Subject: Radio-controlled machine to clear flooded mine sumps

Hello,

We clean sumps, culverts and flooded rooms in mines. Today our people stand in the mud with suction hoses, under roofs that nobody has checked. We want a tracked slurry pump vehicle that drives in by radio, loosens the settled silt and pumps it out. We'll build 50 a year for our crews and for other contractors.

To get through the workings it may be 3.1 m long, 1.5 m wide and 1.65 m high with its equipment in any position, and 2,000 kg ready to work. It needs 100 mm of clearance between the tracks, a mean ground pressure under 30 kPa, and about 3 km/h. It must wade 400 mm deep and climb ramps of 1 in 5.

We need 200 m³/h of slurry, in a strip at least 1 m wide per pass. It must start in 300 mm of water. Stones up to 15 mm should pass; bigger ones mustn't jam it. Our 6 inch lay-flat hose goes on a 152 mm shank at the rear, and the discharge side must hold 4 bar. The digging edge must rise 350 mm off the floor and reach 100 mm below the tracks, with 80 kg of mud in the working end.

There is no power on site, so it must work 1.5 hours on what it carries. The places are ventilated and free of firedamp, but dark, and the water is acid and full of grit. The operator stands out of sight and has to see ahead and around. A stop button on the machine, one at the operator's hand, or a lost radio link must each stop everything.

We are a steel fabrication and machining shop. We won't make press tools for this number, and our deburring drum takes pieces up to 300 mm long.

Regards,
Mine services workshop

The designer's answer:

**What the flooded room asks**

1. **Weight.** A first estimate gave 1,500 kg, but the pieces add up to about 1,680 kg. With oil and fuel I design for 1,770 kg, or 17.4 kN.
2. **Load cases.**
   - Turning on the spot on hard floor takes 0.7 × 17.4 × 1.3 / (4 × 1.05) = 3.8 kN per track.
   - A 1 in 5 ramp with 10% rolling resistance takes 17.4 × (0.196 + 0.1) / 2 = 2.6 kN per track.
   - The lift holds 80 kg at 0.94 m and a head of about 240 kg at about 0.7 m: 2.4 kN m.

**Getting settled silt into a pump that can't prime itself**

3. **The pump rides in the head.** On the chassis it would stand above the hull's deck at 468 mm, need priming in 300 mm of water, and suck through a long hose. In the head its impeller ends 223 mm above the floor. The price is a heavy head and a discharge hose that must fold as it lifts.
4. **An auger feeds it.** A bare suction mouth only clears a hole in front of itself. The auger is 200 mm across with a 155 mm pitch, and its two halves carry to the middle. At 115 rpm each half sweeps up to 29 m³/h.
5. **A chain drives the auger.** A motor on the auger's end would stand about 185 mm outside the end plate, low in the mud. The chain case takes 66 mm, and the motor sits inboard and higher. The peak of 600 N m on a 61 mm sprocket radius pulls 9.8 kN; two draw bolts hold the motor's pad against it.
6. **A screen protects the pump.** Its 48 slots of 22 × 53 mm are narrower than the 28 mm round the impeller, and have 3.1 times the area of the pump's eye. The flights wipe it.
7. **The pump stands upright under its oil motor.** The 250 mm impeller runs at 2,000 rpm, 26 m/s at the rim. It is hardened 420 stainless, over a wear plate and inside a liner that are both renewed. The bell above is cast 316, because iron would rust where grit strips its paint. At 4 bar its 8 mm wall carries 0.4 × 154 / 8 = 8 MPa; the rest is for wear.

**Lifting the head**

8. **Two cylinders pull the arms up.** One in the middle would stand where the hoses leave the hull. At 180 bar each pulls 22.6 kN, on a lever that falls to 184 mm with the head lowest: 8.3 kN m against the 2.4 needed. A lock valve on the hull holds the head if oil or power fails behind it, but not if a hose between it and the cylinders bursts. Two steel prop pins therefore hold the arms up whenever someone works under the head. Each goes through the hinge lugs under its raised arm, 81 mm along it from the pivot, and bears 2.4 / (2 × 0.081) = 15 kN. The engine stays off meanwhile, for lowering under power would load each pin with about 105 kN.

**Moving on mud**

9. **Tracks 250 mm wide with 1,305 mm on the ground** give 0.65 m² and 27 kPa. Tracks 200 mm wide would give 33.
10. **Travel drives of 1,000 N m, 1,200 at peak,** act at 137.5 mm: 7.3 kN rated against 3.8. In reverse the peak loads the idler with 8.7 × (1 + cos 41°) = 15 kN, so the recoil spring is fitted at 16.5 kN and yields only to stones. It reaches 25.7 kN at its stop, which sizes yoke and reaction plate.

**Energy, water and a stop that always works**

11. **A diesel of 85 kW drives oil pumps.** Dredging takes an estimated 81 kW. A battery for 1.5 hours would hold 122 kWh and weigh about 810 kg at 0.15 kWh/kg. Even without engine and fuel that makes 2.25 t.
12. **Two oil circuits.** A closed loop feeds the slurry pump's motor, which needs 210 N m. A load-sensing pump feeds tracks, auger and lift, so thick slurry doesn't rob the tracks.
13. **The hull is a welded tub,** closed to 458 mm. Hoses leave it through welded bulkhead unions, and the travel drives seal on O-rings.
14. **Two relays in series feed the valve coils.** The radio's stop channels and the rear button open their circuits without the processor. The spools centre, the brakes set and the engine stops.
15. **A camera on self-locking pan and tilt drives** and two lamps give the view ahead and to the sides. Behind, the roof at 1,325 mm hides the floor from the lens at 1,333.

**Making fifty a year**

- Hull, frame, track plates and head: laser-cut and folded plate and sawn box section, welded. Pivots are bored in line after welding.
- Skins: 2 mm sheet, folded and welded. The housings, doors, nose, hood roof and sides, rear panel and grilles are too long for the drum, like the large plates of chassis and head, so their edges are brushed before paint.
- Rollers, axles, pins and stubs: turned C45.
- Idlers and pump bell: sand-cast, with draft and machining stock. Impeller: investment-cast, its vanes straight along the axis.
- Pump bowl and discharge pipe: 304, which stands acid water better than painted steel.
- Bought: engine, oil pumps, valves, motors, travel drives, cylinders, rubber tracks, radiator, radio, console, camera, lamps, bearings and seals.
- Auger flights: bought ready formed from a maker of them, at a higher price apiece. Made in the shop they would be pressed to shape and need a form.

**Hoses and cables**

- Hoses from the valves rise and then drop inside the hull, to the travel drives or to unions in its front wall. Those to the head cross over near the pivot.
- Most leads run high along the frame. The hood unplugs with one connector.
- The slurry hose lies in a slack fold between the pump and a pipe that runs through the body to the rear.

**Order of assembly**

1. Weld and paint the chassis; bolt the prop pins in their places in the hinge lugs.
2. Fit rollers, tensioners, idlers and drives; lever on the tracks with the tensioners let down; fit the covers.
3. Lower in the engine with its oil pumps; add radiator, valves, batteries, control box and tanks.
4. Weld the head; fit screen, auger, bearings, motor and chain; pin on the head and cylinders.
5. Fit nose, tail pipe, rear panel, side housings, discharge pipe and hood.
6. Build the pump, bolt it on the head and clamp the hose.

**Service**

- Side doors open on control box, batteries and fillers.
- For work under the head, lift it fully and stop the engine. Then move each prop pin from its place above the pivot to the hole under the arm, reaching in from beside the track, and bolt its keeper on again. The digging edge then rests about 390 mm up.
- Shims between the impeller and its shaft's shoulder take up wear.
- Two plugs outside the bowl let the seal's oil be checked with the pump in place.

**Check against the brief**

- Size: met. 2.76 m long at the worst lift angle, 1.34 m wide with the doors shut, 1.48 m high with the camera tilted fully up.
- Mass 2,000 kg: met on the estimate of 1,770; weigh the first machine.
- Clearance 100 mm: met, 119 under the bilge plug.
- Ground pressure: met as a mean, 27 kPa; it is higher at the front with the head raised.
- Speed: met, 66 rpm gives 3.4 km/h.
- Ramp: enough torque; grip and the engine's tilt limit to be tested.
- Wading 400 mm: to be tested for leaks; the rim is at 458.
- 200 m³/h: to be tested, with its delivery head.
- 4 bar: to be proof-tested; the hose is rated for 6 and the bell is lightly stressed.
- Hose shank: met, 152 mm at the rear.
- Stones of 15 mm: met, the slots are 22. The screen holds bigger ones back; that they don't jam the auger is to be tested.
- Start in 300 mm: the impeller is covered; to be tested.
- Strip of 1 m: met, 1,140 between the end plates and about 1,055 over the flights.
- Digging edge: met, 439 mm up and 169 down. The trough behind it clears only about 260.
- 80 kg: met, 2.4 of 8.3 kN m.
- 1.5 hours: 81 kW burns about 21 l/h, so the fuel above the feed pipe lasts about 1.8 hours; to be tested.
- Acid, gritty water: life not shown for the 420 impeller, the wear steel and the painted mild steel auger. It must be worked out from the water's pH, chlorides and grit, which the buyer has yet to give.
- View: provided ahead and to the sides, to be tested with the radio; missed behind. A rear camera and lamp must be added; they aren't in the model yet.
- Stops: provided; to be tested with the radio.
- 50 a year without press tools: met, as the auger's flights are bought ready formed.

**Weak spots**

- The pump can't restart once the water falls below about 200 mm.
- Only 4 kW of engine power is spare, so the controller cuts the pump's stroke when the engine slows. Whether thick slurry still flows at 200 m³/h is open; the power it takes must be measured before release.
- About 100 mm beside a wall stays unswept.
- The bell has sharp corners under its motor flange and behind its rim. Its pattern must get radii there before release; the first castings are checked there for hot tears.

design.py (build123d, millimetres) builds the pieces and their assembly, and ends with product, the parts list, where each made piece names the folder of its shop programs. Its other words: bodies: what moves as one, the first standing still; joins: how the copies of a body hold; joints: a tree, each at 0 in the pose drawn; stops: copies that meet at the end of a range; loops: pins that close a linkage; couples: gears, screws, belts and cables; rolls: how it runs on the floor; springs: their two ends; cables: drawn only; order: each copy with the way it comes from, and how far; show: about six seconds of the product at work; along: threaded on before the wire is fixed; beside: lies by the product; slings: cloth or cord fast to two bodies; digs: goes into the ground; yearly: how many are made in a year; spec: the ratings, loads, sizes and flows of such a product; drives: what moves each axis; tools: tool points with their payload. Part 1 of 7:

FILE: design.py
"""Tracked mine slurry pump vehicle. x forward, y to its left, z up; side -1 is the right, +1 the left."""
import math

from build123d import *


SIDES = (-1, 1)
X, Y, Z = Vector(1, 0, 0), Vector(0, 1, 0), Vector(0, 0, 1)
UP = (Align.CENTER, Align.CENTER, Align.MIN)
DOWN = (Align.CENTER, Align.CENTER, Align.MAX)
CUT = Mode.SUBTRACT
CLEAR = {4: 4.5, 5: 5.5, 6: 6.6, 8: 9, 10: 11, 12: 13.5, 16: 17.5}  # clearance holes, ISO 273 medium
PITCH = {4: 0.7, 5: 0.8, 6: 1, 8: 1.25, 10: 1.5, 12: 1.75, 16: 2, 20: 2.5}
TIGHT = 0.02  # a wheel bearing's N7 seat is so much smaller than its outer ring
RIVET_NUT = (9, 10, 11.2)  # M6: hole, countersunk head, length as set
WELD_NUT, BONDED_SEAL = {8: (14, 6.5), 10: (17, 8)}, {8: (14, 1), 10: (16, 1.5)}  # DIN 929 and USIT rings: across, high
G_THREE_EIGHTHS, G_HALF, G_THREE_QUARTER, G_ONE = 16.66, 20.96, 26.44, 33.25  # pipe threads, ISO 228
SOCKETS = {G_ONE: (56, 6, 39, 16, 17), G_THREE_EIGHTHS: (28, 9, 22, 12, 8)}  # collar across and high; the plug's head, thread and key
NIPPLE_THREAD, PLUG_THREAD, WELD_STUD = (8, 1, 8), (10, 1), (13, 1.2)  # DIN 71412 with its tapped depth, DIN 906, and the head of an M6 weld screw
GASKET_T, RUBBER_SQUEEZE = 2, 0.2  # rubber is squeezed by this share
SEALED = GASKET_T * (1 - RUBBER_SQUEEZE)
SEAM, RELIEF, SLIP = 0.5, 1.5, 0.3  # a flange and its bend stop so short of a welded corner; play of a tube in the cut-out that it is welded into

# Tracks: 250 x 72 x 58
TRACK_Y, TRACK_W, TRACK_PITCH, TRACK_LINKS, TRACK_T, TREAD_H, CORD_DEPTH = 525, 250, 72, 58, 22, 20, 9.5
SPROCKET_AT, SPROCKET_ROOT, SPROCKET_TIP, SPROCKET_TEETH, SPROCKET_T = (-785, 255), 128, 148, 12, 20
IDLER_AT, IDLER_R, IDLER_RIM, IDLER_WEB, IDLER_HUB = (890.6, 268), 95, 30, 14, 78  # tensioned: the cords close at 58 pitches
ROLLER_R, ROLLER_WAIST, ROLLER_GROOVE, ROLLER_SINK = 65, 72, 84, 0.8  # the rollers press this far into the rubber
ROLLER_Z = TRACK_T + TREAD_H + ROLLER_R - ROLLER_SINK
ROLLERS_AT = [(x, ROLLER_Z) for x in (-555, -135, 330, 750)] + [(30, 309)]  # four bottom rollers, out of step with the track's pitch, and the top one
WHEEL_W, WHEEL_BORE, WHEEL_SHOULDER = 128, 46, 38
WHEEL_BEARING, WHEEL_SEAL = (25, 52, 15), (32, 52, 10)  # 6205-2RS, or NJ 205 in the idlers, packed with grease behind a cassette seal
PLATE_GAP, AXLE_SHIM, AXLE_L, AXLE_COLLAR, AXLE_TAP = 140, (50, 1), 137, 31, 28  # the bolts clamp shim, sleeve and bearing on the collar
IDLER_AXLE_L, IDLER_AXLE_TAP, AXLE_SLOT = 157, 32, 25.3  # its ends lie in slots of the yoke's arms, and the track pulls them against the slots' ends
TRACK_PLATE_T, TRACK_PLATE_LOW, TRACK_PLATE_TOP, TRACK_PLATE_NOSE, PRONG_TOP = 8, 75, 335, 905, 356
DRIVE_SPIGOT, DRIVE_PCD, DRIVE_HUB, DRIVE_HUB_PCD, DRIVE_O_RING = 140, 165, 160, 180, (185, 3)  # travel drive
YOKE_H, YOKE_T, YOKE_PLAY, YOKE_HEAD_X, YOKE_HEAD_T, YOKE_GUIDE = 60, 10, 1, 720, 20, (105, 92, 6)
RECOIL, LET_DOWN = 24, 50  # the idler goes back against its spring, and with the grease let out for fitting the track
SPRING_D, SPRING_WIRE, SPRING_COILS, SPRING_FITTED, SPRING_FREE = 114, 22, 8, 280, 323  # 16.5 kN fitted, against 15.2 from the drive at its peak; 25.7 at full recoil
REACTION_X, REACTION_T, TENSIONER_BOLTS, GREASE_VALVE = 330, 20, 100, 84
POST_D, POST_L, POST_TAP = 25, 52, 24  # stand-offs of the track covers
COVER_T, COVER_GAP, COVER_LIP, COVER_FLARE = 4, 6, 20, 30  # the lip's width and angle
COVER_BOLTS = [(x, z) for x in (-455, 135, 585) for z in (127, 288)] + [(30, 350), (665, 340)]

# Chassis
HULL_T, HULL_R, HULL_Y, HULL_FRONT, DECK_Z, DECK_Y = 6, 8, 364, 640, 468, 645
HULL = [(-905, 405), (-905, 185), (-850, 130), (570, 130), (HULL_FRONT, 200)]
BILGE_X, SOCKET_HOLE, TOW_Y, TOW_T, TOW_EYE, TOW_HOLE = -700, {G_ONE: 44, G_THREE_EIGHTHS: 22}, 345, 15, (-955, 345), 32
# Weld-in bulkhead unions to ISO 8434-1 keep the hull tight up to its deck: 10 L, 16 S and 25 S, by the diameter of their bodies
UNION_SIZES = {22: (72, 16, 1.5, 11, 7), 35: (88, 24, 1.5, 14, 12), 45: (96, 36, 2, 18, 20)}  # length; thread, its pitch and length; bore
UNION_NUTS = {22: (19, 15.5, 10), 35: (30, 20.5, 16), 45: (46, 24, 25)}  # across flats, height, tube
UNIONS = {22: [(-120, 385), (-120, 340), (0, 275)], 35: [(72, 365), (72, 275)], 45: [(152, 365), (152, 275)]}  # y and z, with room for a spanner on each nut
FRONT_RIB, FRONT_RIB_Z = (60, 12), (219, 429)  # they take the lift's pins to the hull's sides
CROSS_BOX, CROSS_X, CROSS_Z, STUB_X = (100, 100, 5, 10), (-345, 180), 270, 560
DRIVE_SLEEVE = (219, 6)
FRAME_BOX, FRAME_Y, FRAME_X, TIE_X, RAIL_FRONT = (40, 40, 3, 5), 385, (-836, 60, 620), (-836, 470), 700
SADDLE_T, SADDLE_X, SADDLE_Y, SHELF_Z, SHELF_T = 6, (-858, -400, 57, 617), (405, 610), 700, 4
SHELF_BOLTS_X, SHELF_BOLTS_Y = (-440, -180), 170  # control box or battery rods
STAY_ANGLE, STAY_L, STAY_Y, STAY_Z, STAY_SCREWS = (40, 6), 100, 420, 722, 66
ENGINE_MOUNT_Y, ENGINE_MOUNT, MOUNT_PAD, CRANK_Z, FLYWHEEL_X, SAE4_PCD = 250, (75, 40), (78, 90, 12), 540, 200, 381
RADIATOR_X, RADIATOR_Y, RADIATOR_Z, RADIATOR_FEET, RADIATOR_STAY_Y, RADIATOR_STAY = -730, -20, 454, (308, 330), -100, (30, 4)
RADIATOR, RADIATOR_TANK, RADIATOR_FRAME, FAN_Z, FAN_D, FAN_GAP = (110, 590, 570), 50, 15, 760, 480, 12  # deep, wide and high; its core is 560 x 470
DUCT_H, DUCT_SEAL, DUCT_SQUEEZE, REAR_SLOT, REAR_SLOT_PITCH, REAR_SLOTS = 520, 10, 3, (90, 11), (96, 15), (6, 33)  # 0.196 m2 of slots
VALVE_Z, VALVE_BRACKET_T, VALVE_X, VALVE_PORTS, VALVE_PITCH, VALVE_Y = 695, 5, 740, 50, 50, 70
LOCK_VALVE_AT, LOCK_VALVE_BOLTS = (-30, 390), 70
TANK_FRONT, OIL_L, FUEL_L, TANK_W, TANK_H, TANK_T, TANK_FOOT = 710, 790, 700, 226, 325, 3, 32  # 43 litres of oil up to the top of its gauge, 42 of fuel
FUEL_PORTS, FILLER_Z, SENDER_X = ((-34, 24), (0, 38), (0, 170)), 290, 120  # drain, feed and spill
VENT_HOSE, VENT_HOLE, VENT_TAIL, VENT_DOWN_X, VENT_AT = 32, 40, (-70, 0, 24), -690, (545, 585)  # the hose, its grommets' holes, its start on the valve and its way out
CASE_DRAINS, OIL_DRAIN, BREATHER_X, GAUGE_Y, GAUGE_Z, GAUGE_BOLTS = [(-350, z) for z in (40, 90, 140)], (-80, 30), -345, 43, 215, 127
BAFFLE_X, BAFFLE_H, HAND_HOLE, HAND_HOLE_Z, TANK_COVER, TANK_COVER_PCD = -20, 165, 110, 160, (160, 5), 136
SMALL_BORE, FILL_BORE, SUCTION, RETURN = 10, 25, (50, 105, 60), (32, -150, 160)  # bores; the oil tank's two large ports with x and z
EXHAUST_AT, EXHAUST_D, EXHAUST_X, EXHAUST_HOLE = (315, 930), 60, -505, 76  # the bellows start at this x
BELLOWS_L, BELLOWS_CUFF, BELLOWS_D, BELLOWS_FOLDS, TAIL_PIPE, LAGGING = 190, 30, 76, 13, (2, 255), (6, 122)  # wall and length of the pipe and of its lagging
HANGER_BAR, HANGER_BOLTS = (36, 6, 12), (215, 245)  # wide, thick, inside radius; y of its bolts under the rear tie
BOX_SIZE, BOX_WALL, GLAND_Z, GLAND_PITCH = (320, 200, 80), 2, 42, 30  # control box
BOARD_SIZE, BOARD_HOLE_SPAN, BOARD_Z = (270, 130, 1.6), (256, 116), 10
BATTERY, BATTERY_TRAY, BATTERY_BAR, BATTERY_PAD = (238, 129, 205), 25, (40, 5), 1.5  # 12 V 45 Ah

# Body: profiles of the folded bands; the side panels lie one bevel inside them
SKIN, BEVEL, BODY_Y, HOOD_Y = 2, 45, 660, 365
BODY_LOW, BODY_TOP, BODY_REAR, BODY_FRONT, NOSE_X, SEAM_Z, ROOF_Z, CAMERA_DECK = 460, 1080, -860, 785, 878, 1000, 1325, 1232
HOUSING = [(682, BODY_LOW), (BODY_FRONT, 685), (BODY_FRONT, 990), (715, BODY_TOP), (BODY_REAR, BODY_TOP), (BODY_REAR, BODY_LOW)]
HOOD = [(NOSE_X, SEAM_Z + 1), (NOSE_X, 1148), (815, CAMERA_DECK), (528, CAMERA_DECK), (468, ROOF_Z), (-712, ROOF_Z), (-857, BODY_TOP + 3)]
NOSE = [(767, 495), (NOSE_X, 668), (NOSE_X, SEAM_Z - 1)]
SIDE_WINDOW = [(-755, 1108), (810, 1108), (773, 1160), (488, 1160), (428, 1252), (-668, 1252)]
WINDOW_W, GRILLE_LAP, GRILLE_T, SLOT_W, SLOT_PITCH = 580, 17, 1.5, 5, 10
STRIP_WINDOW, FRONT_WINDOW, CHIN_WINDOW = (1078, 96), (835, 260), 150  # middle and height
HOOD_SCREWS_X = [-740 + 230 * k for k in range(7)]
GRILLE_SCREWS_Y, GRILLE_SCREWS_Z, SEAM_SCREWS_Y, SEAM_SCREWS, SEAM_STRAP = 303, (715, 850, 985), 100, 30, (24, 50, 4)
REAR_SCREWS_Z, CHEEK_SCREWS_Z = (520, 760, 1000), (560, 930)
DOOR_X, DOOR_Z, DOOR_SIZE, DOOR_R, DOOR_GAP, DOOR_RIM = -215, 760, (440, 510), 25, 2, 16
DOOR_PAD, FOAM_SQUEEZE = 3, 1
HINGE_Z, HINGE_SIZE, HINGE_STUDS, HINGE_RISE = 320, (52, 42, 5), (32, 24), 6
LATCH_X, LATCH_SIZE, LATCH_HOLE = -392, (58, 56), 22
GAUGE_SLOT, GAUGE_SLOT_AT = (30, 185), (-482, 870)
LAMP_X, LAMP_Y, LAMP_Z, LAMP_SHELF_Z, LAMP_W, LAMP_CABLE_X = 800, 500, 1130, 1030, 92, 640
LAMP_STRAP, LAMP_SHELF_T = (30, 5, 8), 3  # flat bar and its inside radius
INTAKE_X, INTAKE_D, ANTENNA_X = 408, 63, -300
RADIO_AT, RADIO_BOLTS, EARTH_AT, EARTH_SHOULDER, EARTH_LUG_T = (620, -210), 120, (-500, 420), 6, 2.5
STOP_AT, ISOLATOR_AT = (-500, 940), (500, 940)  # on the rear walls of the housings
DRAIN_Y, DRAIN_DOWN = 440, 95
CAMERA_X, CAMERA_Z, YOKE_Z, YOKE_SHEET, STRAP_SHEET, CAMERA_W, SHADE_CLAMP = 745, 1345, 1237, 5, 3, 140, (50, 110, 6)
PAN_SCREWS, HUB_SCREWS, HUB_PILOT, TILT_SCREWS, STRAP_SCREWS = 52, 22, 20, (70, 94), (17, -100)

# Discharge: DN150
PIPE_D, PIPE_WALL, PIPE_Y, PIPE_Z, PIPE_REAR, PIPE_FRONT, PIPE_COLLAR_BOLTS = 152, 4, -493, 608, -975, 1040, 140  # the bore of 6 inch lay-flat hose
PIPE_HOLE = 160  # in the saddles: the collar and two rubber trims centre the pipe
SHANK_L, SHANK_GROOVES, SHANK_GROOVE = 100, (24, 45, 66), (6, 1.2)  # for DN150 lay-flat hose; grooves from the mouth, wide and deep
HOSE_WALL, HOSE_CUFFS, HOSE_FLAT, CLAMP_W = 3, (112, 92), (110, 30), 24  # half the height and width of the bore where it lies flat
HOSE_SLACK = (310, (1360, -370, 490), (1140, -360, 540), 60)  # 520 lie between the shanks, whose mouths are 411 apart with the head at its lowest

# Lift
PIVOT, ARM_SLOPE, ARM_Y, ARM_BOX, ARM_TAIL, ARM_TIE = (715, 219), 6.3, 250, (60, 80, 5, 8), 45, 310
CYLINDER_PIN, ROD_PIN = (735, 425), (405, 72)  # the rod's pin along and above the arm
CYLINDER_BORE, CYLINDER_ROD, CYLINDER_CLOSED, CYLINDER_STROKE, CYLINDER_EYE = 50, 30, 340, 125, 56
BARREL_PORTS, BARREL_BOSS, BARREL_FRONT = (62, 228), 38, CYLINDER_CLOSED - 44
PIN_D, PIN_PLAY, PIN_GROOVE, PIN_END, LUG_T, BOSS_D, BOSS_L, BUSH, ROD_EYE_W = 30, 0.08, 24, 6, 12, 60, 70, (30, 38, 30), 30
KEEPER_T, KEEPER_BOLTS, BUSH_TIGHT, WIPER_W, GREASE_WAY, LASHING_AT = 6, (32, 28), 0.04, 4, 4, (775, 322)
PROP_AT, PROP_KEPT = (808, 189), (715, 325)  # where a prop pin holds up the raised arm, with 3 mm to spare at full lift, and where it is kept
LIFT_RANGE = [-10, 25]

# Head
HEAD_Y, END_PLATE_T, END_PLATE_FRONT, MOTOR_PLATE_T, AUGER_HOOD_T = 570, 10, 1754, 8, 5
AUGER_HOOD = [(1722, 220), (1712, 252), (1610, 222), (1540, 150), (1540, 58), (1592, 6)]
SCRAPER_X, SCRAPER_T, SCRAPER_BEVEL, SCRAPER_LAND = (1592, 1706), 6, 25, 1.5
AUGER_AT, AUGER_D, AUGER_TUBE, AUGER_TUBE_Y, FLIGHT_PITCH, FLIGHT_T, FLIGHT_FROM = (1658, 112), 200, (76, 6), 531, 155, 6, 62
AUGER_BEARING, AUGER_SEAL, AUGER_CUP, AUGER_FLANGE, AUGER_PCD = (40, 80, 23), (45, 70, 14), (96, 40), (140, 8), 118  # 22208 and cassette seal
CIRCLIP, CIRCLIP_Z, COUNTERSINK = (83.5, 2.5, 2.65), 1, 18  # DIN 472 80 x 2.5 and its groove; for ISO 10642 M8
AUGER_FLOAT, BEARING_CAP = {-1: 0, 1: 3}, (6, 17, 10)  # the right bearing locates the auger beside its chain, the left floats; the cap's flange, height and recess
STUB_PLUG, STUB_PLUG_D, STUB_SLOT, STUB_HEXAGON, MOTOR_SHAFT, MOTOR_KEY = 30, 62.5, 47, 32, 32, (10, 8, 45)
CHAIN_PITCH, CHAIN_ROLLER, CHAIN_TEETH, CHAIN_CENTRES, CHAIN_LEAN = 25.4, 15.88, 15, 190, 22  # 16B-1, 30 pitches with 1 mm of slack
MOTOR_PAD, PAD_BOLTS, TAKE_UP = (142, 112), (112, 78), (-2.5, 7.5)  # the motor slides so far to take the chain on, and to take up its wear
DRAW_LUG_SIZE, DRAW_BOLTS, DRAW_TAP, JAM_NUT = (104, 24, 12), 80, 25, 5  # two draw bolts hold the pad against the chain's 9.8 kN, with no help from friction
PAD_BORE, PAD_PILOT, PAD_O_RING, PLATE_SLOT = 62, 7, (82, 3), 59  # the depth of the motor's pilot; the ring seals round the plate's slot wherever the pad stands
AUGER_HUB, MOTOR_HUB, MOTOR_PAD_T, SAE_A_PILOT, SAE_A_BOLTS = 39, 50, 20, 82.55, 106.4
CHAIN_CASE, CHAIN_CASE_T, CASE_DEPTH = [(1603, 32), (1698, 32), (1741, 79), (1741, 166), (1660, 355), (1565, 391), (1489, 301)], 3, 58
CASE_FLANGE, CASE_BOLTS_OUT, CASE_BOLT_PITCH, CASE_PLUGS_Z = (17, 8), 9.5, 120, (52, 86)  # drain, and filler at the oil's level
TROUGH, TROUGH_T, TROUGH_TOP, HEAD_DECK_Z, HEAD_DECK_T = [(1160, 128), (1215, 40), (1591.4, 0)], 6, 208, 140, 12
SCREEN, SCREEN_SLOT, SCREEN_BAR, SCREEN_SCREWS = (950, 73, 8), (22, 53), 8, 916  # each of its two plates; their 48 slots are 3.1 times the pump's eye, where no passage is under 28
SCREEN_FIELDS = [(-365, 5), (0, 14), (365, 5)]  # middle and number of slots; the outer fields drain through the wings
WING_X, WING_ANGLE, WING_TOP, WING_LAND = 1290, 42, 133, 5  # where a wing's wall leaves the trough, its angle to the hood, and the floor's land beside it

# Slurry pump, about its own axis; its outlet points to -x
PUMP_X, PUMP_TURN, PUMP_FEET_R, INLET_D = 1335, 55, 188, 150
WEAR_T, FOOT_T, BOWL_D, BOWL_T, RIM_Z, RIM_D, RIM_T, RIM_PCD = 8, 10, 324, 4, 275, 356, 12, 336
LINER_T, LINER_BED = 5, 0.2  # bedded in epoxy
GUIDE_VANES, GUIDE_R, GUIDE_T, GUIDE_ARC, GUIDE_Z, GUIDE_TURN = 6, 70, 5, (62, 143), (231, 272), 20  # from 20 degrees at the wall inward, to 28 off the hub
DIFFUSER_Z, DIFFUSER_HUB, DIFFUSER_SPIGOT, HUB_PLAY = 223, (108, 310), 100, 0.15  # the plate's underside; the hub's diameter and top
BELL_WALL, BELL_TOP, BELL_FLANGE, DRAFT = 8, 535, (144, 30), 1.1
MOTOR_PILOT, MOTOR_PCD = (125, 10), 160  # ISO 3019-2, 125 B4
BELL = [(158, 293), (122, 375), (58, 468)]  # three points of its flank
OUTLET_Z, OUTLET_RISE, OUTLET_FACE, OUTLET_COLLAR, OUTLET_FLANGE_T, OUTLET_PCD = 405, 20, 147, (186, 12), 6, 170
CARTRIDGE_D, CARTRIDGE_LOW, CARTRIDGE_FLANGE, SEAL_SEAT, O_RING_CORD = 90, 251, (98, 8), (52, 10), 3
CARTRIDGE_NOSE, NOSE_RING_Z, HUB_RING_Z = (84, 296), 258, 302  # its diameter and top; between these two O-rings a gallery joins the oil chamber to the tubes
RETAINER_DEPTH, RETAINER_T, RETAINER_PCD, NIP = 19, 5, 108, 0.2  # the cartridge stands proud of the bell by the nip
OIL_CHAMBER, OIL_SEAL, OIL_WAY = (58, 297), (35, 62, 7), 5  # its bore and top: the oil keeps the seal's faces wet when the pump draws air
OIL_TUBE, OIL_TUBE_SLOT, PLUG_TAP = (16, 3.5), (20, 16.2), 11
OIL_TUBES = {"drain": (75, 269, 12, 124), "level": (135, 293, 24, 132)}  # angle, height at the hub, fall in degrees, and length
PUMP_BEARING, PUMP_BEARINGS_Z, PUMP_COLLAR, PUMP_SEAT = (35, 72, 17), (307, 402), 42, 30  # two 7207 B in tandem below, a 6207 above
IMPELLER_KEY = (8, 7, 45)
SPLINE, SPLINE_TOOTH, SPLINE_D = (2, 14, 30), 3.2, (25.7, 29.6)  # the motor's shaft, DIN 5480 W30 x 2 x 14: module, teeth, pressure angle; root and tip
COUPLING_D, COUPLING_Z, COUPLING_L, COUPLING_SPLINE, SPLINE_PLAY, SHAFT_TOP = 50, 425, 85, (26, 30), 0.08, 466
COUPLING_SEAT, COUPLING_SHRINK, COUPLING_KEY = 32, 0.05, (10, 8, 32)  # H7/s6: the fit alone carries about 560 N m, twice the motor's peak
IMPELLER_D, IMPELLER_VANES, VANE_T, VANE_Z, SHROUD_T, IMPELLER_HUB = 250, 5, 9, (150, 205), 10, (56, 172, 223)
BACK_VANES, BACK_VANE, BACK_VANE_R = 10, (6, 6), (40, 122)  # wide and high; they pump the pressure off the shroud's back, which leaves 2 to 4.5 kN of thrust at 4 bar
IMPELLER_SHIM = (42, 1)  # DIN 988: more of them close the gap under the vanes as these wear
MOTOR_BEND, MOTOR_KNEE, MOTOR_PORTS, MOTOR_DRAIN = 28, (-6, 0, 66), 56, (62, 0, 66)
CONSOLE_AT = (1350, 1500, 0)

# Grease nipple, DIN 71412 A M8 x 1
GREASE_NIPPLE_D = 8  # thread, major diameter
GREASE_NIPPLE_DEEP = 5.5  # length of the thread
GREASE_NIPPLE_AF = 9  # hexagon, across flats
GREASE_NIPPLE_BODY = 3  # height of the hexagon
GREASE_NIPPLE_ANGLE = 0  # the head's lean from the thread's axis
GREASE_NIPPLE_Z = 3  # height at which the head's axis leaves the thread's
GREASE_NIPPLE_OUT = 0  # along the head's axis to its foot
GREASE_NIPPLE_HEAD = 6.5  # diameter of the head's bead, which the coupler grips


# ---- Sketch and placing helpers ----

def seat(at, way, x=None):
    """A place whose z points along way."""
    way = Vector(way)
    return Plane(Vector(at), x_dir=x or (Y if abs(way.X) > 0.99 else X - way * way.dot(X) / way.dot(way)), z_dir=way).location


def polar(r, degrees):
    return r * math.cos(math.radians(degrees)), r * math.sin(math.radians(degrees))


def ring_of(d, count, start=0):
    return [polar(d / 2, start + 360 * k / count) for k in range(count)]


def corners(w, h):
    return [(a * w / 2, b * h / 2) for a in SIDES for b in SIDES]


def outline(points):
    """A face on XY through corners (x, y) or (x, y, radius)."""
    spans = []
    for before, here, after in zip(points[-1:] + points[:-1], points, points[1:] + points[:1]):
        p, r = Vector(*here[:2]), here[2] if len(here) > 2 else 0
        a, b = (Vector(*before[:2]) - p).normalized(), (Vector(*after[:2]) - p).normalized()
        half = math.radians(a.get_angle(b)) / 2
        spans.append([p + a * (r / math.tan(half)), p + (a + b).normalized() * (r / math.sin(half) - r), p + b * (r / math.tan(half))] if r else [p])
    edges = []
    for span, following in zip(spans, spans[1:] + spans[:1]):
        edges += [Edge.make_three_point_arc(*span)] if len(span) > 1 else []
        edges += [Edge.make_line(span[-1], following[0])] if (span[-1] - following[0]).length > 1e-6 else []
    face = Face(Wire(edges))
    return face if face.normal_at().Z > 0 else -face


def left_of(a, b):
    return Z.cross(Vector(*b[:2]) - Vector(*a[:2])).normalized()


def moved_corner(before, here, after, first, second):
    """The corner after its two edges have moved to their left by first and second."""
    m, n = left_of(before, here), left_of(here, after)
    det = m.X * n.Y - m.Y * n.X
    return here[0] + (first * n.Y - second * m.Y) / det, here[1] + (second * m.X - first * n.X) / det


def inset(points, by):
    """An open line moved to its left; its ends stay at their heights."""
    path = [(points[0][0] - 1, points[0][1]), *points, (points[-1][0] - 1, points[-1][1])]
    last = len(points) - 1
    return [moved_corner(*path[k:k + 3], by * (k > 0), by * (k < last)) for k in range(last + 1)]


def grown(points, by):
    """A closed counter-clockwise outline moved outward."""
    return [moved_corner(points[k - 1], p, points[(k + 1) % len(points)], -by, -by) for k, p in enumerate(points)]


def spaced(points, most):
    """The corners of a closed outline, and even steps between them that are no longer than most."""
    edges = [(Vector(*a), Vector(*b), math.ceil(math.dist(a, b) / most)) for a, b in zip(points, points[1:] + points[:1])]
    return [tuple(a + (b - a) * k / count)[:2] for a, b, count in edges for k in range(count)]


def folded(points, t, r):
    """The section of a folded strip: one face runs through points, the metal lies to their left."""
    near, far = [points[0]], [tuple(Vector(*points[0]) + left_of(*points[:2]) * t)[:2]]
    for before, here, after in zip(points, points[1:], points[2:]):
        outside = left_of(before, here).cross(left_of(here, after)).Z > 0
        near.append((*here, r + t * outside))
        far.append((*moved_corner(before, here, after, t, t), r + t * (not outside)))
    return outline(near + [points[-1], tuple(Vector(*points[-1]) + left_of(*points[-2:]) * t)[:2]] + far[::-1])


def flanged(plane, points, t, r, folds):
    """A sheet with flanges, its face on plane and its metal behind it. points run counter-clockwise round the sharp outside
    corners; folds: {edge: (angle, length)}, positive folding backward. Flanges of one angle are mitred."""
    count = len(points)
    back = [(r + t) * math.tan(math.radians(abs(folds[k][0])) / 2) if k in folds else 0 for k in range(count)]
    base = [moved_corner(points[k - 1], points[k], points[(k + 1) % count], back[k - 1], back[k]) for k in range(count)]
    inward = [left_of(base[k], base[(k + 1) % count]) for k in range(count)]
    with BuildPart(mode=Mode.PRIVATE) as sheet:
        extrude(outline(base), -t)
        for k, (angle, length) in folds.items():
            if not length:
                continue
            a, way, flat = math.radians(abs(angle)), math.copysign(1, angle), length - back[k]
            start, end, out = Vector(*base[k]), Vector(*base[(k + 1) % count]), -inward[k]
            along, ends = (end - start).normalized(), []
            for other, first, second in (((k - 1) % count, k - 1, k), ((k + 1) % count, k, (k + 1) % count)):
                turn = math.atan2(inward[first].cross(inward[second]).Z, inward[first].dot(inward[second]))
                mitred = other in folds and folds[other][0] == angle
                slope = math.tan(turn / 2) if mitred else -1 / math.tan(turn) if abs(angle) < 90 else 0
                reach = (r + t * (slope < 0)) * math.sin(a)
                root = min(0, reach * slope)
                edge = lambda s: (root if abs(angle) == 90 else (reach + s * math.cos(a)) * slope) - SEAM * (other in folds)
                ends.append((root - RELIEF * (other in folds), [(s, edge(s)) for s in ([RELIEF] if other in folds else []) + [flat]]))
            centre = Z * (-t / 2 - way * (r + t / 2))
            spoke, tangent = out * math.sin(a) + Z * (way * math.cos(a)), out * math.cos(a) - Z * (way * math.sin(a))
            p, q = start - along * ends[0][0] + centre, end + along * ends[1][0] + centre
            section = Face(Wire.make_polygon([p + Z * (way * r), q + Z * (way * r), q + Z * (way * (r + t)), p + Z * (way * (r + t))]))
            revolve(section, Axis(p, along * way), abs(angle))
            tips = [end + along * past + centre + tangent * s for s, past in ends[1][1]] + [start - along * past + centre + tangent * s for s, past in ends[0][1][::-1]]
            extrude(Face(Wire.make_polygon([v + spoke * r for v in (p, q, *tips)])), t, dir=spoke)
    return sheet.part.moved(plane.location)


def pierce(places, d, depth=30):
    """Round holes through a wall, at places whose z is square to it."""
    with Locations(*places):
        Cylinder(d / 2, depth, mode=CUT)


def holes(points, d):
    """Round holes in the sketch at hand."""
    with Locations(*points):
        Circle(d / 2, mode=CUT)


def block(x, y, z, mode=Mode.ADD, r=0):
    """A box from and to on each axis, its upright edges rounded by r."""
    spots = [(x[0], y[0], r), (x[1], y[0], r), (x[1], y[1], r), (x[0], y[1], r)]
    extrude(outline(spots).moved(Pos(0, 0, z[0])), z[1] - z[0], dir=Z, mode=mode)


def rod(at, way, d, length, mode=Mode.ADD):
    with Locations(seat(at, way)):
        Cylinder(d / 2, length, align=UP, mode=mode)


def turned(profile):
    """Revolves a half section of (radius, z) about z."""
    revolve(outline(profile).moved(Plane.XZ.location), Axis.Z)


def tapped_end(d, z, depth, way, at=(0, 0)):
    """A blind tapped hole along the axis, from the face at z, with its tap drill three pitches deeper."""
    core, deep = (d - PITCH[d]) / 2, depth + 3 * PITCH[d]
    profile = [(0, 0), (d / 2, 0), (d / 2, depth), (core, depth), (core, deep), (0, deep + core * math.tan(math.radians(20)))]
    revolve(outline([(r, z + way * s) for r, s in profile]).moved(Pos(*at) * Plane.XZ.location), Axis((*at, 0), Z), mode=CUT)


def grease_port(z, depth):
    """Down the axis from the face at z: the thread of a grease nipple, and its tap drill to a depth."""
    d, pitch, tapped = NIPPLE_THREAD
    core = (d - pitch) / 2
    profile = [(0, 0), (d / 2, 0), (d / 2, tapped), (core, tapped), (core, depth), (0, depth + core * math.tan(math.radians(20)))]
    revolve(outline([(r, z - s) for r, s in profile]).moved(Plane.XZ.location), Axis.Z, mode=CUT)


def rolled(r, t, h, degrees):
    """A strip rolled to an outside radius, from x on."""
    with BuildPart(mode=Mode.PRIVATE) as strip:
        with BuildSketch(Plane.XZ):
            add(outline(rectangle(t, h, r - t / 2, h / 2)))
        revolve(axis=Axis.Z, revolution_arc=degrees)
    return strip.part


def plain_ring(d, bore, t, bolts=(), hole=0):
    with BuildPart(mode=Mode.PRIVATE) as ring:
        with BuildSketch():
            Circle(d / 2)
            if bore:
                holes([(0, 0)], bore)
            if bolts:
                holes(bolts, hole)
        extrude(amount=t)
    return ring.part


def key_seat(key, d, z):
    """A DIN 6885 keyway on the +x side of a shaft of diameter d, its middle at z."""
    face = outline([(*p, key[0] / 2) for p in rectangle(key[2], key[0])]).moved(seat((key_floor(key, d), 0, z), X, Z))
    extrude(face, key[1], dir=X, mode=CUT)


def key_floor(key, d):
    return d / 2 - key[0] / 2


def key_top(d):
    return d / 2 + 3.3


def box_section(section):
    w, h, wall, r = section
    inner = outline([(x, y, r - wall) for x, y in grown(rectangle(w, h), -wall)])
    return Face(outline([(x, y, r) for x, y in rectangle(w, h)]).outer_wire(), [inner.outer_wire()])


def rectangle(w, h, x=0, y=0):
    return [(x - w / 2, y - h / 2), (x + w / 2, y - h / 2), (x + w / 2, y + h / 2), (x - w / 2, y + h / 2)]


def hexagon(flats):
    return outline(ring_of(flats / math.cos(math.radians(30)), 6))


def belt_line(circles):
    """Straights and arcs counter-clockwise round circles ((x, y), r), from the first circle's far left."""
    normals = []
    for (a, ra), (b, rb) in zip(circles, circles[1:] + circles[:1]):
        step = Vector(*b) - Vector(*a)
        normals.append(math.degrees(math.atan2(step.Y, step.X) - math.acos((ra - rb) / step.length)))
    spot = lambda k, angle: Vector(*circles[k][0]) + Vector(*polar(circles[k][1], angle))
    arc = lambda k, a, b: Edge.make_three_point_arc(spot(k, a), spot(k, a + (b - a) % 360 / 2), spot(k, b))
    edges = []
    for k, normal in enumerate(normals):
        edges += [arc(k, normals[k - 1] if k else 180, normal), Edge.make_line(spot(k, normal), spot((k + 1) % len(circles), normal))]
    return edges + [arc(0, normals[-1], 180)]


def track_line(out):
    """The line that lies so far outside the track's inner face."""
    wheels = [(SPROCKET_AT, SPROCKET_ROOT), (ROLLERS_AT[0], ROLLER_R - ROLLER_SINK), (ROLLERS_AT[3], ROLLER_R - ROLLER_SINK), (IDLER_AT, IDLER_R)]
    return belt_line([(at, r + out) for at, r in wheels])


def side_plane(y):
    """Sketches in x and z at y; extrusions go toward -y."""
    return Plane.XZ.offset(-y)


def facet(a, b, along=0.5, y=0):
    """A place on the band's face between profile points a and b; z points outward, x across the vehicle."""
    p, out = Vector(*a) + (Vector(*b) - Vector(*a)) * along, -left_of(a, b)
    return seat((p.X, y, p.Y), (out.X, 0, out.Y), Y)


# ---- Places that several pieces share ----

PLATE_IN, PLATE_OUT = TRACK_Y - PLATE_GAP / 2 - TRACK_PLATE_T, TRACK_Y + PLATE_GAP / 2 + TRACK_PLATE_T  # outside faces of the track plates
RAIL_Z = BODY_TOP - SKIN - FRAME_BOX[1] / 2
POST_H = RAIL_Z - FRAME_BOX[1] / 2 - DECK_Z
WHEELS = [Pos(x, s * TRACK_Y, z) * Rot(-90, 0, 0) for s in SIDES for x, z in ROLLERS_AT] + [Pos(IDLER_AT[0], s * TRACK_Y, IDLER_AT[1]) * Rot(-90, 0, 0) for s in SIDES]
WHEEL_ENDS = [wheel * end for wheel in WHEELS for end in (Rot(0, 0, 0), Rot(180, 0, 0))]
DRIVES = [seat((SPROCKET_AT[0], s * (TRACK_Y - PLATE_GAP / 2), SPROCKET_AT[1]), Y * s, -X) for s in SIDES]
DRIVE_BOLTS, SPROCKET_BOLTS = ring_of(DRIVE_PCD, 8, 22.5), ring_of(DRIVE_HUB_PCD, 8, 22.5)
YOKE_IN = PLATE_GAP / 2 - YOKE_PLAY  # from the track's middle to the yoke's arms, and to the ends of the wheels' sleeves
UNION_PLACES = {size: [seat((HULL_FRONT - HULL_T / 2, *at), X) for at in spots] for size, spots in UNIONS.items()}
NUT_PLACES = {size: [place * end * Pos(0, 0, length / 2 - threaded + 2) for place in UNION_PLACES[size] for end in (Rot(180, 0, 0), Rot(0, 0, 0))] for size, (length, _, _, threaded, _) in UNION_SIZES.items()}
EARTH = seat((EARTH_AT[0], HULL_Y, EARTH_AT[1]), -Y, Z)
HOOD_SCREWS = [Pos(x, s * FRAME_Y, BODY_TOP + SKIN) for s in SIDES for x in HOOD_SCREWS_X]
REAR_SCREWS = [seat((BODY_REAR, s * FRAME_Y, z), -X) for s in SIDES for z in REAR_SCREWS_Z]
FRONT_SCREWS = [seat((BODY_FRONT, s * STAY_Y + k * STAY_SCREWS / 2, STAY_Z), X) for s in SIDES for k in SIDES]
CHEEK_SCREWS = [seat((FRAME_X[2], s * (HOOD_Y - SKIN), z), Y * -s) for s in SIDES for z in CHEEK_SCREWS_Z]
COLLAR_BOLTS = [seat((BODY_REAR - SADDLE_T, PIPE_Y + y, PIPE_Z + z), -X) for y, z in corners(PIPE_COLLAR_BOLTS, PIPE_COLLAR_BOLTS)]
TANK_L = (OIL_L, FUEL_L)
TANKS = [Pos(TANK_FRONT - length / 2, s * TRACK_Y, SHELF_Z) for s, length in zip(SIDES, TANK_L)]
TANK_BOLTS = [corners(length + TANK_FOOT + 4, 160) for length in TANK_L]
SHELF_BOLTS = [(x, k * SHELF_BOLTS_Y / 2) for x in SHELF_BOLTS_X for k in SIDES]
CONTROL_BOX = Pos(sum(SHELF_BOLTS_X) / 2, -TRACK_Y, SHELF_Z)
GLANDS = [seat(((k - 3.5) * GLAND_PITCH, BOX_SIZE[1] / 2, GLAND_Z), Y) for k in range(8)]
BOARD_HOLES = corners(*BOARD_HOLE_SPAN) + [(0, -BOARD_HOLE_SPAN[1] / 2)] + [(2 * k * GLAND_PITCH, BOARD_SIZE[1] / 2 - 28) for k in (-1, 0, 1)]  # three back the terminals
TERMINALS = [((k - 3.5) * GLAND_PITCH, BOARD_SIZE[1] / 2 - 14) for k in range(len(GLANDS))]
LID_SCREWS = [seat((a * (BOX_SIZE[0] / 2 + BOX_WALL), b * 60, BOX_SIZE[2] - 12), X * a) for a in SIDES for b in SIDES]
ENGINE_FEET = [(x, s * ENGINE_MOUNT_Y) for x in CROSS_X for s in SIDES]
ENGINE_FOOT_Z = CROSS_Z + CROSS_BOX[1] / 2 + MOUNT_PAD[2] + ENGINE_MOUNT[1]
FLYWHEEL = seat((FLYWHEEL_X, 0, CRANK_Z), X)
BANKS = {-1: 3, 1: 1}  # sections of the right and left valve bank
BANK_BOLTS = {s: [(VALVE_X + x, s * y) for x in (-40, 40) for y in (VALVE_Y - 37, VALVE_Y + VALVE_PITCH * n + 57)] for s, n in BANKS.items()}
BANK_PORTS = [(VALVE_X + k * VALVE_PORTS / 2, s * (VALVE_Y + VALVE_PITCH * i), VALVE_Z + 95) for s, n in BANKS.items() for i in range(n + 1) for k in SIDES]
LOOP_PORTS = [seat((k * 28, 88, 90), Y) for k in SIDES[::-1]]  # G 3/4, on top of the pump that drives the slurry pump
CLEANER_BOLTS, FILTER_BOLTS = (-110, 110), (990, 1020)
FRAME_TOP, FRAME_UNDER = RAIL_Z + FRAME_BOX[1] / 2, RAIL_Z - FRAME_BOX[1] / 2
RADIATOR_BOLTS = [RADIATOR_Y + s * y for s in SIDES for y in RADIATOR_FEET]
DUCT = seat((RADIATOR_X - RADIATOR[0] / 2 - DUCT_SEAL + DUCT_SQUEEZE, RADIATOR_Y, RADIATOR_Z + RADIATOR[2] / 2), X)
RIVET_NUTS = {
    **{f"Frame rail-{n}": [Pos(x, s * FRAME_Y, FRAME_TOP) for x in HOOD_SCREWS_X] for n, s in enumerate(SIDES, 1)},
    **{f"Rear post-{n}": [seat((BODY_REAR + 2 * SKIN, s * FRAME_Y, z), -X) for z in REAR_SCREWS_Z] for n, s in enumerate(SIDES, 1)},
    **{f"Front post-{n}": [seat((FRAME_X[2], s * HOOD_Y, z), Y * -s) for z in CHEEK_SCREWS_Z] for n, s in enumerate(SIDES, 1)},
    "Middle post-1": [seat((FRAME_X[1], -HOOD_Y, z), Y) for z in FILTER_BOLTS],
    "Front tie-1": [Pos(TIE_X[1], y, FRAME_TOP) for y in CLEANER_BOLTS],
    "Rear tie-1": [seat((TIE_X[0], y, FRAME_UNDER), -Z) for y in (RADIATOR_STAY_Y, *HANGER_BOLTS)],
    "Radiator bearer-1": [Pos(RADIATOR_X, y, RADIATOR_Z) for y in RADIATOR_BOLTS]}
SHELF_NUTS = [SHELF_BOLTS + [(tank.position.X + x, y) for x, y in bolts] for tank, bolts in zip(TANKS, TANK_BOLTS)]
GAUGE_HOLES = [seat((OIL_L / 2, GAUGE_Y, GAUGE_Z + k * GAUGE_BOLTS / 2), X) for k in SIDES]
FUEL_NIPPLES, DRAIN_NIPPLES = [seat((-FUEL_L / 2, y, z), -X) for y, z in FUEL_PORTS], [seat((x, TANK_W / 2, z), Y) for x, z in CASE_DRAINS]
OIL_SOCKET, SENDER_SOCKET, HAND_COVER = seat((OIL_DRAIN[0], TANK_W / 2, OIL_DRAIN[1]), Y), Pos(SENDER_X, 0, TANK_H), seat((-OIL_L / 2, 0, HAND_HOLE_Z), -X)
TOP_SOCKETS, VENT_VALVE = [SENDER_SOCKET, Pos(0, 0, TANK_H)], Pos(0, 0, TANK_H + SOCKETS[G_ONE][1])
SUCTION_NIPPLE, RETURN_NIPPLE = (seat((x, TANK_W / 2, z), Y) for _, x, z in (SUCTION, RETURN))
PUMP_INLET = (TANKS[0].position.X + SUCTION[1], -135, CRANK_Z + 15)
STRIP_GRILLE, FRONT_GRILLE = (seat((NOSE_X, 0, z), X) for z, _ in (STRIP_WINDOW, FRONT_WINDOW))
CHIN_GRILLE = facet(*NOSE[:2])
FLIP = Rot(180, 0, 0)
BEHIND = Pos(0, 0, -SKIN) * FLIP  # from a skin's outer face to its inner one
GRILLE_SCREWS = [seat((NOSE_X, s * GRILLE_SCREWS_Y, z), X) for s in SIDES for z in GRILLE_SCREWS_Z]
SEAM_LOW, SEAM_HIGH = ([seat((NOSE_X, s * SEAM_SCREWS_Y, SEAM_Z + k * SEAM_SCREWS / 2), X) for s in SIDES] for k in SIDES)
RADIO = seat((*RADIO_AT, CAMERA_DECK - SKIN), -Z)
HINGE_X = DOOR_X + DOOR_SIZE[0] / 2 + DOOR_GAP / 2
HINGES = [seat((HINGE_X, s * BODY_Y, DOOR_Z + k * HINGE_Z / 2), Y * s) for s in SIDES for k in SIDES]
DOORS = [seat((DOOR_X, s * BODY_Y, DOOR_Z), Y * s) for s in SIDES]
LATCHES = [seat((LATCH_X, s * BODY_Y, DOOR_Z), Y * s) for s in SIDES]
LAMP_BOLTS = [facet(HOUSING[2], HOUSING[3], 0.72, s * LAMP_Y + k * 55) for s in SIDES for k in SIDES]
DRAIN = facet(HOUSING[0], HOUSING[1], 1 - DRAIN_DOWN / 225, DRAIN_Y)
ARMS = [Pos(PIVOT[0], s * ARM_Y, PIVOT[1]) * Rot(0, ARM_SLOPE, 0) for s in SIDES]
ARM_L = (AUGER_HOOD[3][0] - PIVOT[0]) / math.cos(math.radians(ARM_SLOPE))
ROD_EYES = [(arm * Pos(ROD_PIN[0], 0, ROD_PIN[1])).position for arm in ARMS]
BARREL_EYES = [Vector(CYLINDER_PIN[0], s * ARM_Y, CYLINDER_PIN[1]) for s in SIDES]
CYLINDER_WAY, CYLINDER_L = (ROD_EYES[0] - BARREL_EYES[0]).normalized(), (ROD_EYES[0] - BARREL_EYES[0]).length
CYLINDERS = [seat(eye, CYLINDER_WAY.cross(Y), CYLINDER_WAY) for eye in BARREL_EYES]
LUG_OUT, ROD_LUG_OUT = BOSS_L / 2 + 1 + LUG_T, ROD_EYE_W / 2 + 1 + LUG_T
PIVOT_PINS = [seat((x, s * (ARM_Y - LUG_OUT), z), Y * -s, -X) for s in SIDES for x, z in (PIVOT, CYLINDER_PIN)]
ROD_PINS = [arm * seat((ROD_PIN[0], -s * ROD_LUG_OUT, ROD_PIN[1]), Y * -s, X) for s, arm in zip(SIDES, ARMS)]
PROP_PINS = [seat((PROP_KEPT[0], s * (ARM_Y + LUG_OUT), PROP_KEPT[1]), Y * s, -X) for s in SIDES]  # from outboard, so that nobody reaches between the arms
KEEPER_HOLES = [(KEEPER_BOLTS[0], k * KEEPER_BOLTS[1] / 2) for k in SIDES]
CHAIN_ACROSS, CHAIN_ALONG = Vector(*polar(1, CHAIN_LEAN)), Vector(*polar(1, CHAIN_LEAN + 90))
MOTOR_AT = tuple(Vector(*AUGER_AT) + CHAIN_ALONG * CHAIN_CENTRES)[:2]
AUGER = seat((AUGER_AT[0], 0, AUGER_AT[1]), -Y, Vector(CHAIN_ACROSS.X, 0, CHAIN_ACROSS.Y))  # z points to the right end
AUGER_MOTOR = AUGER * Pos(0, CHAIN_CENTRES, HEAD_Y + END_PLATE_T - MOTOR_PAD_T) * Rot(0, 0, 180)
CUP_Y = {-1: HEAD_Y + END_PLATE_T + MOTOR_PLATE_T, 1: HEAD_Y + END_PLATE_T}  # where the bearing housings' flanges lie
CUPS = [seat((AUGER_AT[0], s * CUP_Y[s], AUGER_AT[1]), Y * s) for s in SIDES]
CUP_BOLTS = [tuple(Vector(*AUGER_AT) + Vector(*p))[:2] for p in ring_of(AUGER_PCD, 4, 45)]
BEARING_FACE = {s: CUP_Y[s] + CIRCLIP_Z + AUGER_FLOAT[s] for s in SIDES}
CHAIN_Y = BEARING_FACE[-1] + AUGER_HUB  # the sprockets' outer faces
MOTOR_SHAFT_L = CHAIN_Y - HEAD_Y - END_PLATE_T + MOTOR_PAD_T - 1
MOTOR_KEY_Z = MOTOR_SHAFT_L - MOTOR_HUB / 2
PLATE_BOLTS = [tuple(Vector(*AUGER_AT) + CHAIN_ALONG * CHAIN_CENTRES / 2 + CHAIN_ACROSS * across)[:2] for across in (-6, 26)]
PAD_HOLES = [tuple(Vector(*MOTOR_AT) + CHAIN_ACROSS * a + CHAIN_ALONG * b)[:2] for a, b in corners(*PAD_BOLTS)]
PAD_SLOTS = [(x, y + sum(TAKE_UP) / 2) for x, y in corners(*PAD_BOLTS)]
DRAW_HOLES = [seat((k * DRAW_BOLTS / 2, -MOTOR_PAD[1] / 2, MOTOR_PAD_T / 2), -Y) for k in SIDES]
DRAW_LUG = AUGER_MOTOR * seat((0, -MOTOR_PAD[1] / 2 - TAKE_UP[1] - JAM_NUT - 0.5, MOTOR_PAD_T / 2), -Y)
CASE_BOLTS = spaced(grown(CHAIN_CASE, CASE_BOLTS_OUT), CASE_BOLT_PITCH)
CASE_FACE = CUP_Y[-1] + CASE_DEPTH

CASE_SOCKETS = [facet(CHAIN_CASE[-1], CHAIN_CASE[0], (CHAIN_CASE[-1][1] - z) / (CHAIN_CASE[-1][1] - CHAIN_CASE[0][1]), 25) for z in CASE_PLUGS_Z]
TROUGH_Y = ARM_Y - ARM_BOX[0] / 2
WING_MOUTH, SKIRT_KNEE = WING_X + 7, moved_corner(*AUGER_HOOD[3:6], AUGER_HOOD_T, AUGER_HOOD_T)
SCREEN_PLATES = [seat((SKIRT_KNEE[0], 0, SKIRT_KNEE[1]), way, Y) * Pos(0, k * (SCREEN[1] / 2 + SCREEN[2] * math.tan(math.pi / 8))) for way, k in ((X, 1), (X + Z, -1))]
SCREEN_HOLES = [plate * Pos(k * SCREEN_SCREWS / 2, 0) for plate in SCREEN_PLATES for k in SIDES]
PUMP = Pos(PUMP_X, 0, 0) * Rot(0, 0, PUMP_TURN)
PUMP_FEET, RIM_SCREWS = ring_of(2 * PUMP_FEET_R, 6, 30), ring_of(RIM_PCD, 12, 15)
BOWL_Z, BOWL_BORE = HEAD_DECK_Z + WEAR_T + SEALED + FOOT_T, BOWL_D - 2 * BOWL_T
BOWL_H = RIM_Z - SEALED - RIM_T - BOWL_Z
OUTLET = seat((0, 0, OUTLET_Z), (-polar(1, OUTLET_RISE)[0], 0, polar(1, OUTLET_RISE)[1]), Y)
OUTLET_L, OUTLET_SCREWS = OUTLET_FACE + SEALED + OUTLET_FLANGE_T + SHANK_L, ring_of(OUTLET_PCD, 6)
MOTOR_STUDS, RETAINER_SCREWS = ring_of(MOTOR_PCD, 4, 45), ring_of(RETAINER_PCD, 6)
CARTRIDGE_TOP, CARTRIDGE_SEAT = BELL_TOP - RETAINER_DEPTH + NIP, BELL_TOP - RETAINER_DEPTH - CARTRIDGE_FLANGE[1]
SHAFT_SHOULDER = IMPELLER_HUB[2] + IMPELLER_SHIM[1]
TUBE_PLACES = {name: Rot(0, 0, angle) * Pos(DIFFUSER_HUB[0] / 2, 0, z) * Rot(0, 90 + fall, 0) for name, (angle, z, fall, _) in OIL_TUBES.items()}
MOTOR_HEAD = Pos(*MOTOR_KNEE) * Rot(0, MOTOR_BEND, 0) * Pos(0, 0, 134)  # port face of the bent-axis motor
PUMP_PORTS = [MOTOR_HEAD * Pos(0, k * MOTOR_PORTS / 2, 0) for k in SIDES]
PUMP_ELBOWS = [PUMP * Pos(0, 0, BELL_TOP) * port for port in PUMP_PORTS]
AUGER_PORTS = [seat((k * 20, -52, -45), -Y, -Z) for k in SIDES]
AUGER_ELBOWS = [AUGER_MOTOR * port for port in AUGER_PORTS]
BARREL_ELBOWS = [place * Pos(BARREL_PORTS[1], 0, BARREL_BOSS) * Rot(0, 0, 180) for place in CYLINDERS]
ELBOW_END, TAIL_END = (90, 0, 46), 75
HOSE_CLAMPS = [seat((x, PIPE_Y, PIPE_Z), X, Vector(0, -0.5, 0.87)) for x in (PIPE_FRONT - 92, PIPE_FRONT - 28)] + [PUMP * OUTLET * Pos(0, 0, OUTLET_L - z) * Rot(0, 0, -70) for z in (66, 24)]
LOCK_VALVE = seat((HULL_FRONT, *LOCK_VALVE_AT), X)
CAMERA = Pos(CAMERA_X, 0, CAMERA_Z)


# ---- Chassis: one weldment ----

def make_hull_floor():
    with BuildPart() as floor:
        with BuildSketch(Plane.XZ):
            add(folded([(-852, 458), *HULL, (HULL_FRONT, NOSE[0][1] - 2)], HULL_T, HULL_R))
        extrude(amount=HULL_Y, both=True)
        with BuildSketch(Plane.YZ.offset(HULL_FRONT)):
            for size, spots in UNIONS.items():
                with Locations(*spots):
                    Circle((size + SLIP) / 2)
        extrude(amount=-HULL_T, mode=CUT)
        pierce([LOCK_VALVE * Pos(k * LOCK_VALVE_BOLTS / 2, 0) for k in SIDES], 6)
        pierce([Pos(BILGE_X, 0, HULL[2][1])], SOCKET_HOLE[G_ONE] + SLIP)
    return floor.part


def make_front_rib():
    with BuildPart() as rib:
        with BuildSketch():
            Rectangle(FRONT_RIB[0], 2 * HULL_Y)
        extrude(amount=FRONT_RIB[1] / 2, both=True)
    return rib.part


def make_edge_trim():
    """It lines a saddle's hole, and the pipe lies in it."""
    r, bore, half = PIPE_HOLE / 2, PIPE_D / 2, SADDLE_T / 2
    with BuildPart() as trim:
        turned([(bore, -half - 2), (r + 0.8, -half - 2), (r + 0.8, -half), (r, -half), (r, half), (r + 4, half), (r + 4, half + 2), (bore, half + 2)])
    return trim.part


def make_union(size):
    """About its middle; a hose's nut screws on each end."""
    length, d, _, threaded, bore = UNION_SIZES[size]
    half = [(bore / 2, length / 2), (d / 2, length / 2), (d / 2, length / 2 - threaded), (size / 2, length / 2 - threaded)]
    with BuildPart() as union:
        turned(half + [(r, -z) for r, z in half[::-1]])
    return union.part


def make_union_nut(size):
    (flats, high, tube), (_, d, _, threaded, _) = UNION_NUTS[size], UNION_SIZES[size]
    with BuildPart() as nut:
        extrude(hexagon(flats), high)
        rod((0, 0, 0), Z, d, threaded - 2, CUT)
        rod((0, 0, 0), Z, tube, high, CUT)
    return nut.part


def make_tow_eye():
    (x, z), rear = TOW_EYE, HULL[0][0]
    with BuildPart() as eye:
        with BuildSketch(Plane.XZ):
            add(outline([(rear, z + 50), (x - 40, z + 38, 36), (x - 40, z - 34, 36), (rear, z - 110)]))
            holes([TOW_EYE], TOW_HOLE)
        extrude(amount=TOW_T / 2, both=True)
    return eye.part


def weld_socket(port, wall):
    """z = 0 on the wall's outer face, the collar toward -z."""
    across, high = SOCKETS[port][:2]
    with BuildPart() as socket:
        turned([(port / 2, -high), (across / 2, -high), (across / 2, 0), (SOCKET_HOLE[port] / 2, 0), (SOCKET_HOLE[port] / 2, wall), (port / 2, wall)])
    return socket.part


def screw_plug(port):
    head, length, key = SOCKETS[port][2:]
    with BuildPart() as plug:
        turned([(0, -length), (port / 2, -length), (port / 2, 0), (head / 2, 0), (head / 2, 5), (0, 5)])
        extrude(hexagon(key).moved(Pos(0, 0, 5)), -9, mode=CUT)
    return plug.part


def make_bilge_socket():
    return weld_socket(G_ONE, HULL_T)


def make_bilge_plug():
    return screw_plug(G_ONE)


def make_earth_stud():
    with BuildPart() as stud:
        turned([(0, 0), (8, 0), (8, EARTH_SHOULDER), (4, EARTH_SHOULDER), (4, 20), (0, 20)])
    return stud.part


def make_earth_lug():
    with BuildPart() as lug:
        with BuildSketch():
            with Locations((5, 0)):
                SlotCenterToCenter(10, 17)
            holes([(0, 0)], 8.4)
        extrude(amount=EARTH_LUG_T)
        rod((14, 0, 5), X, 12, 20)
    return lug.part


def make_hull_side_right():
    rear = BODY_REAR + 2 * SKIN
    with BuildPart() as side:
        add(flanged(side_plane(-HULL_Y - HULL_T), [*HULL, (HULL_FRONT, DECK_Z), (rear + HULL_T + HULL_R, DECK_Z)], HULL_T, HULL_R, {5: (-90, DECK_Y - HULL_Y)}))
        with BuildSketch(side_plane(-HULL_Y)):
            with Locations(*[(x, CROSS_Z) for x in CROSS_X]):
                RectangleRounded(CROSS_BOX[0] + SLIP, CROSS_BOX[1] + SLIP, CROSS_BOX[3])
            with Locations(SPROCKET_AT):
                Circle(DRIVE_SLEEVE[0] / 2 - DRIVE_SLEEVE[1] - 3)
        extrude(amount=HULL_T, mode=CUT)
        with BuildSketch(Plane.XY.offset(DECK_Z)):  # the deck's corner clears the housing's bevel
            add(outline([(rear, -SADDLE_Y[1]), (rear, -DECK_Y), (rear + DECK_Y - SADDLE_Y[1], -DECK_Y)]))
        extrude(amount=-HULL_T, mode=CUT)
    return side.part


def make_hull_side_left():
    return mirror(make_hull_side_right(), Plane.XZ)


def box_tube(section, length, rivet_nuts=()):
    """A length of box section along z, about its middle, with countersunk holes for rivet nuts."""
    with BuildPart() as tube:
        extrude(box_section(section), length / 2, both=True)
        for place in rivet_nuts:
            with Locations(place):
                CounterSinkHole(RIVET_NUT[0] / 2, RIVET_NUT[1] / 2, section[2] + 1, 90)
    return tube.part


def round_tube(d, wall, length):
    with BuildPart() as tube:
        with BuildSketch():
            Circle(d / 2)
            Circle(d / 2 - wall, mode=CUT)
        extrude(amount=length)
    return tube.part


def make_cross_tube():
    with BuildPart() as tube:
        add(box_tube(CROSS_BOX, 2 * TRACK_Y + PLATE_GAP))
        pierce([seat((0, CROSS_BOX[1] / 2, s * ENGINE_MOUNT_Y), Y) for s in SIDES], CLEAR[12], 2 * CROSS_BOX[2] + 2)
    return tube.part


def make_mount_pad():
    with BuildPart() as pad:
        with BuildSketch():
            RectangleRounded(*MOUNT_PAD[:2], 8)
            holes([(0, 0)], 12)
        extrude(amount=MOUNT_PAD[2])
    return pad.part


def make_front_stub():
    return box_tube(CROSS_BOX, PLATE_IN - HULL_Y - HULL_T)


def make_drive_sleeve():
    return round_tube(*DRIVE_SLEEVE, PLATE_IN - HULL_Y - HULL_T)


def track_plate(rear):
    """The outline that both track plates share: a hump for the top roller, a slot for the idler's yoke under a prong that deepens to its root."""
    top, slot_end, z = ROLLERS_AT[4][0], YOKE_HEAD_X - LET_DOWN - 5, IDLER_AT[1]
    return outline([*rear, (ROLLERS_AT[0][0] - 40, TRACK_PLATE_LOW, 30), (ROLLERS_AT[3][0] + 35, TRACK_PLATE_LOW, 30), (TRACK_PLATE_NOSE, z - 55, 8),
                    (TRACK_PLATE_NOSE, z - YOKE_H / 2, 3), (slot_end, z - YOKE_H / 2, 4), (slot_end, z + YOKE_H / 2, 4), (TRACK_PLATE_NOSE, z + YOKE_H / 2, 3),
                    (TRACK_PLATE_NOSE, TRACK_PLATE_TOP, 20), (slot_end + 80, PRONG_TOP, 60), (slot_end - 40, PRONG_TOP, 60), (slot_end - 130, TRACK_PLATE_TOP, 60),
                    (top + 60, TRACK_PLATE_TOP, 20), (top + 25, TRACK_PLATE_TOP + 32, 15), (top - 25, TRACK_PLATE_TOP + 32, 15),
                    (top - 60, TRACK_PLATE_TOP, 20), (SPROCKET_AT[0] + 230, TRACK_PLATE_TOP, 40)])


def make_inner_track_plate():
    (x, z), r = SPROCKET_AT, DRIVE_SLEEVE[0] / 2 + 10
    with BuildPart() as plate:
        with BuildSketch(Plane.XZ):
            add(track_plate([(x, z + r), (x - 60, z), tuple(Vector(x, z) + Vector(*polar(r, 250)))[:2]]))
            with Locations(SPROCKET_AT):
                Circle(r + 1)
            holes(ROLLERS_AT, CLEAR[12])
            holes([SPROCKET_AT], DRIVE_SPIGOT)
            holes([(x + a, z + b) for a, b in DRIVE_BOLTS], CLEAR[10])
            with Locations(*[(at, CROSS_Z) for at in CROSS_X]):
                RectangleRounded(CROSS_BOX[0] + SLIP, CROSS_BOX[1] + SLIP, CROSS_BOX[3], mode=CUT)
        extrude(amount=TRACK_PLATE_T / 2, both=True)
    return plate.part


def make_outer_track_plate():
    x = SPROCKET_AT[0] + 165
    with BuildPart() as plate:
        with BuildSketch(Plane.XZ):
            add(track_plate([(x, TRACK_PLATE_TOP - 20, 20), (x, TRACK_PLATE_LOW + 30, 20)]))
            holes(ROLLERS_AT, CLEAR[12])
            with Locations((REACTION_X + GREASE_VALVE - LET_DOWN / 3, IDLER_AT[1])):  # way to the grease valve
                SlotOverall(110, 50, mode=CUT)
        extrude(amount=TRACK_PLATE_T / 2, both=True)
    return plate.part


def make_reaction_plate():
    with BuildPart() as plate:
        with BuildSketch():
            RectangleRounded(PLATE_GAP, CROSS_BOX[1], 3)
            holes([(k * TENSIONER_BOLTS / 2, 0) for k in SIDES], CLEAR[10])
        extrude(amount=-REACTION_T)
    return plate.part


def make_cover_post():
    with BuildPart() as post:
        turned([(0, 0), (POST_D / 2, 0), (POST_D / 2, POST_L - 1), (POST_D / 2 - 1, POST_L), (0, POST_L)])
        tapped_end(10, POST_L, POST_TAP, -1)
    return post.part
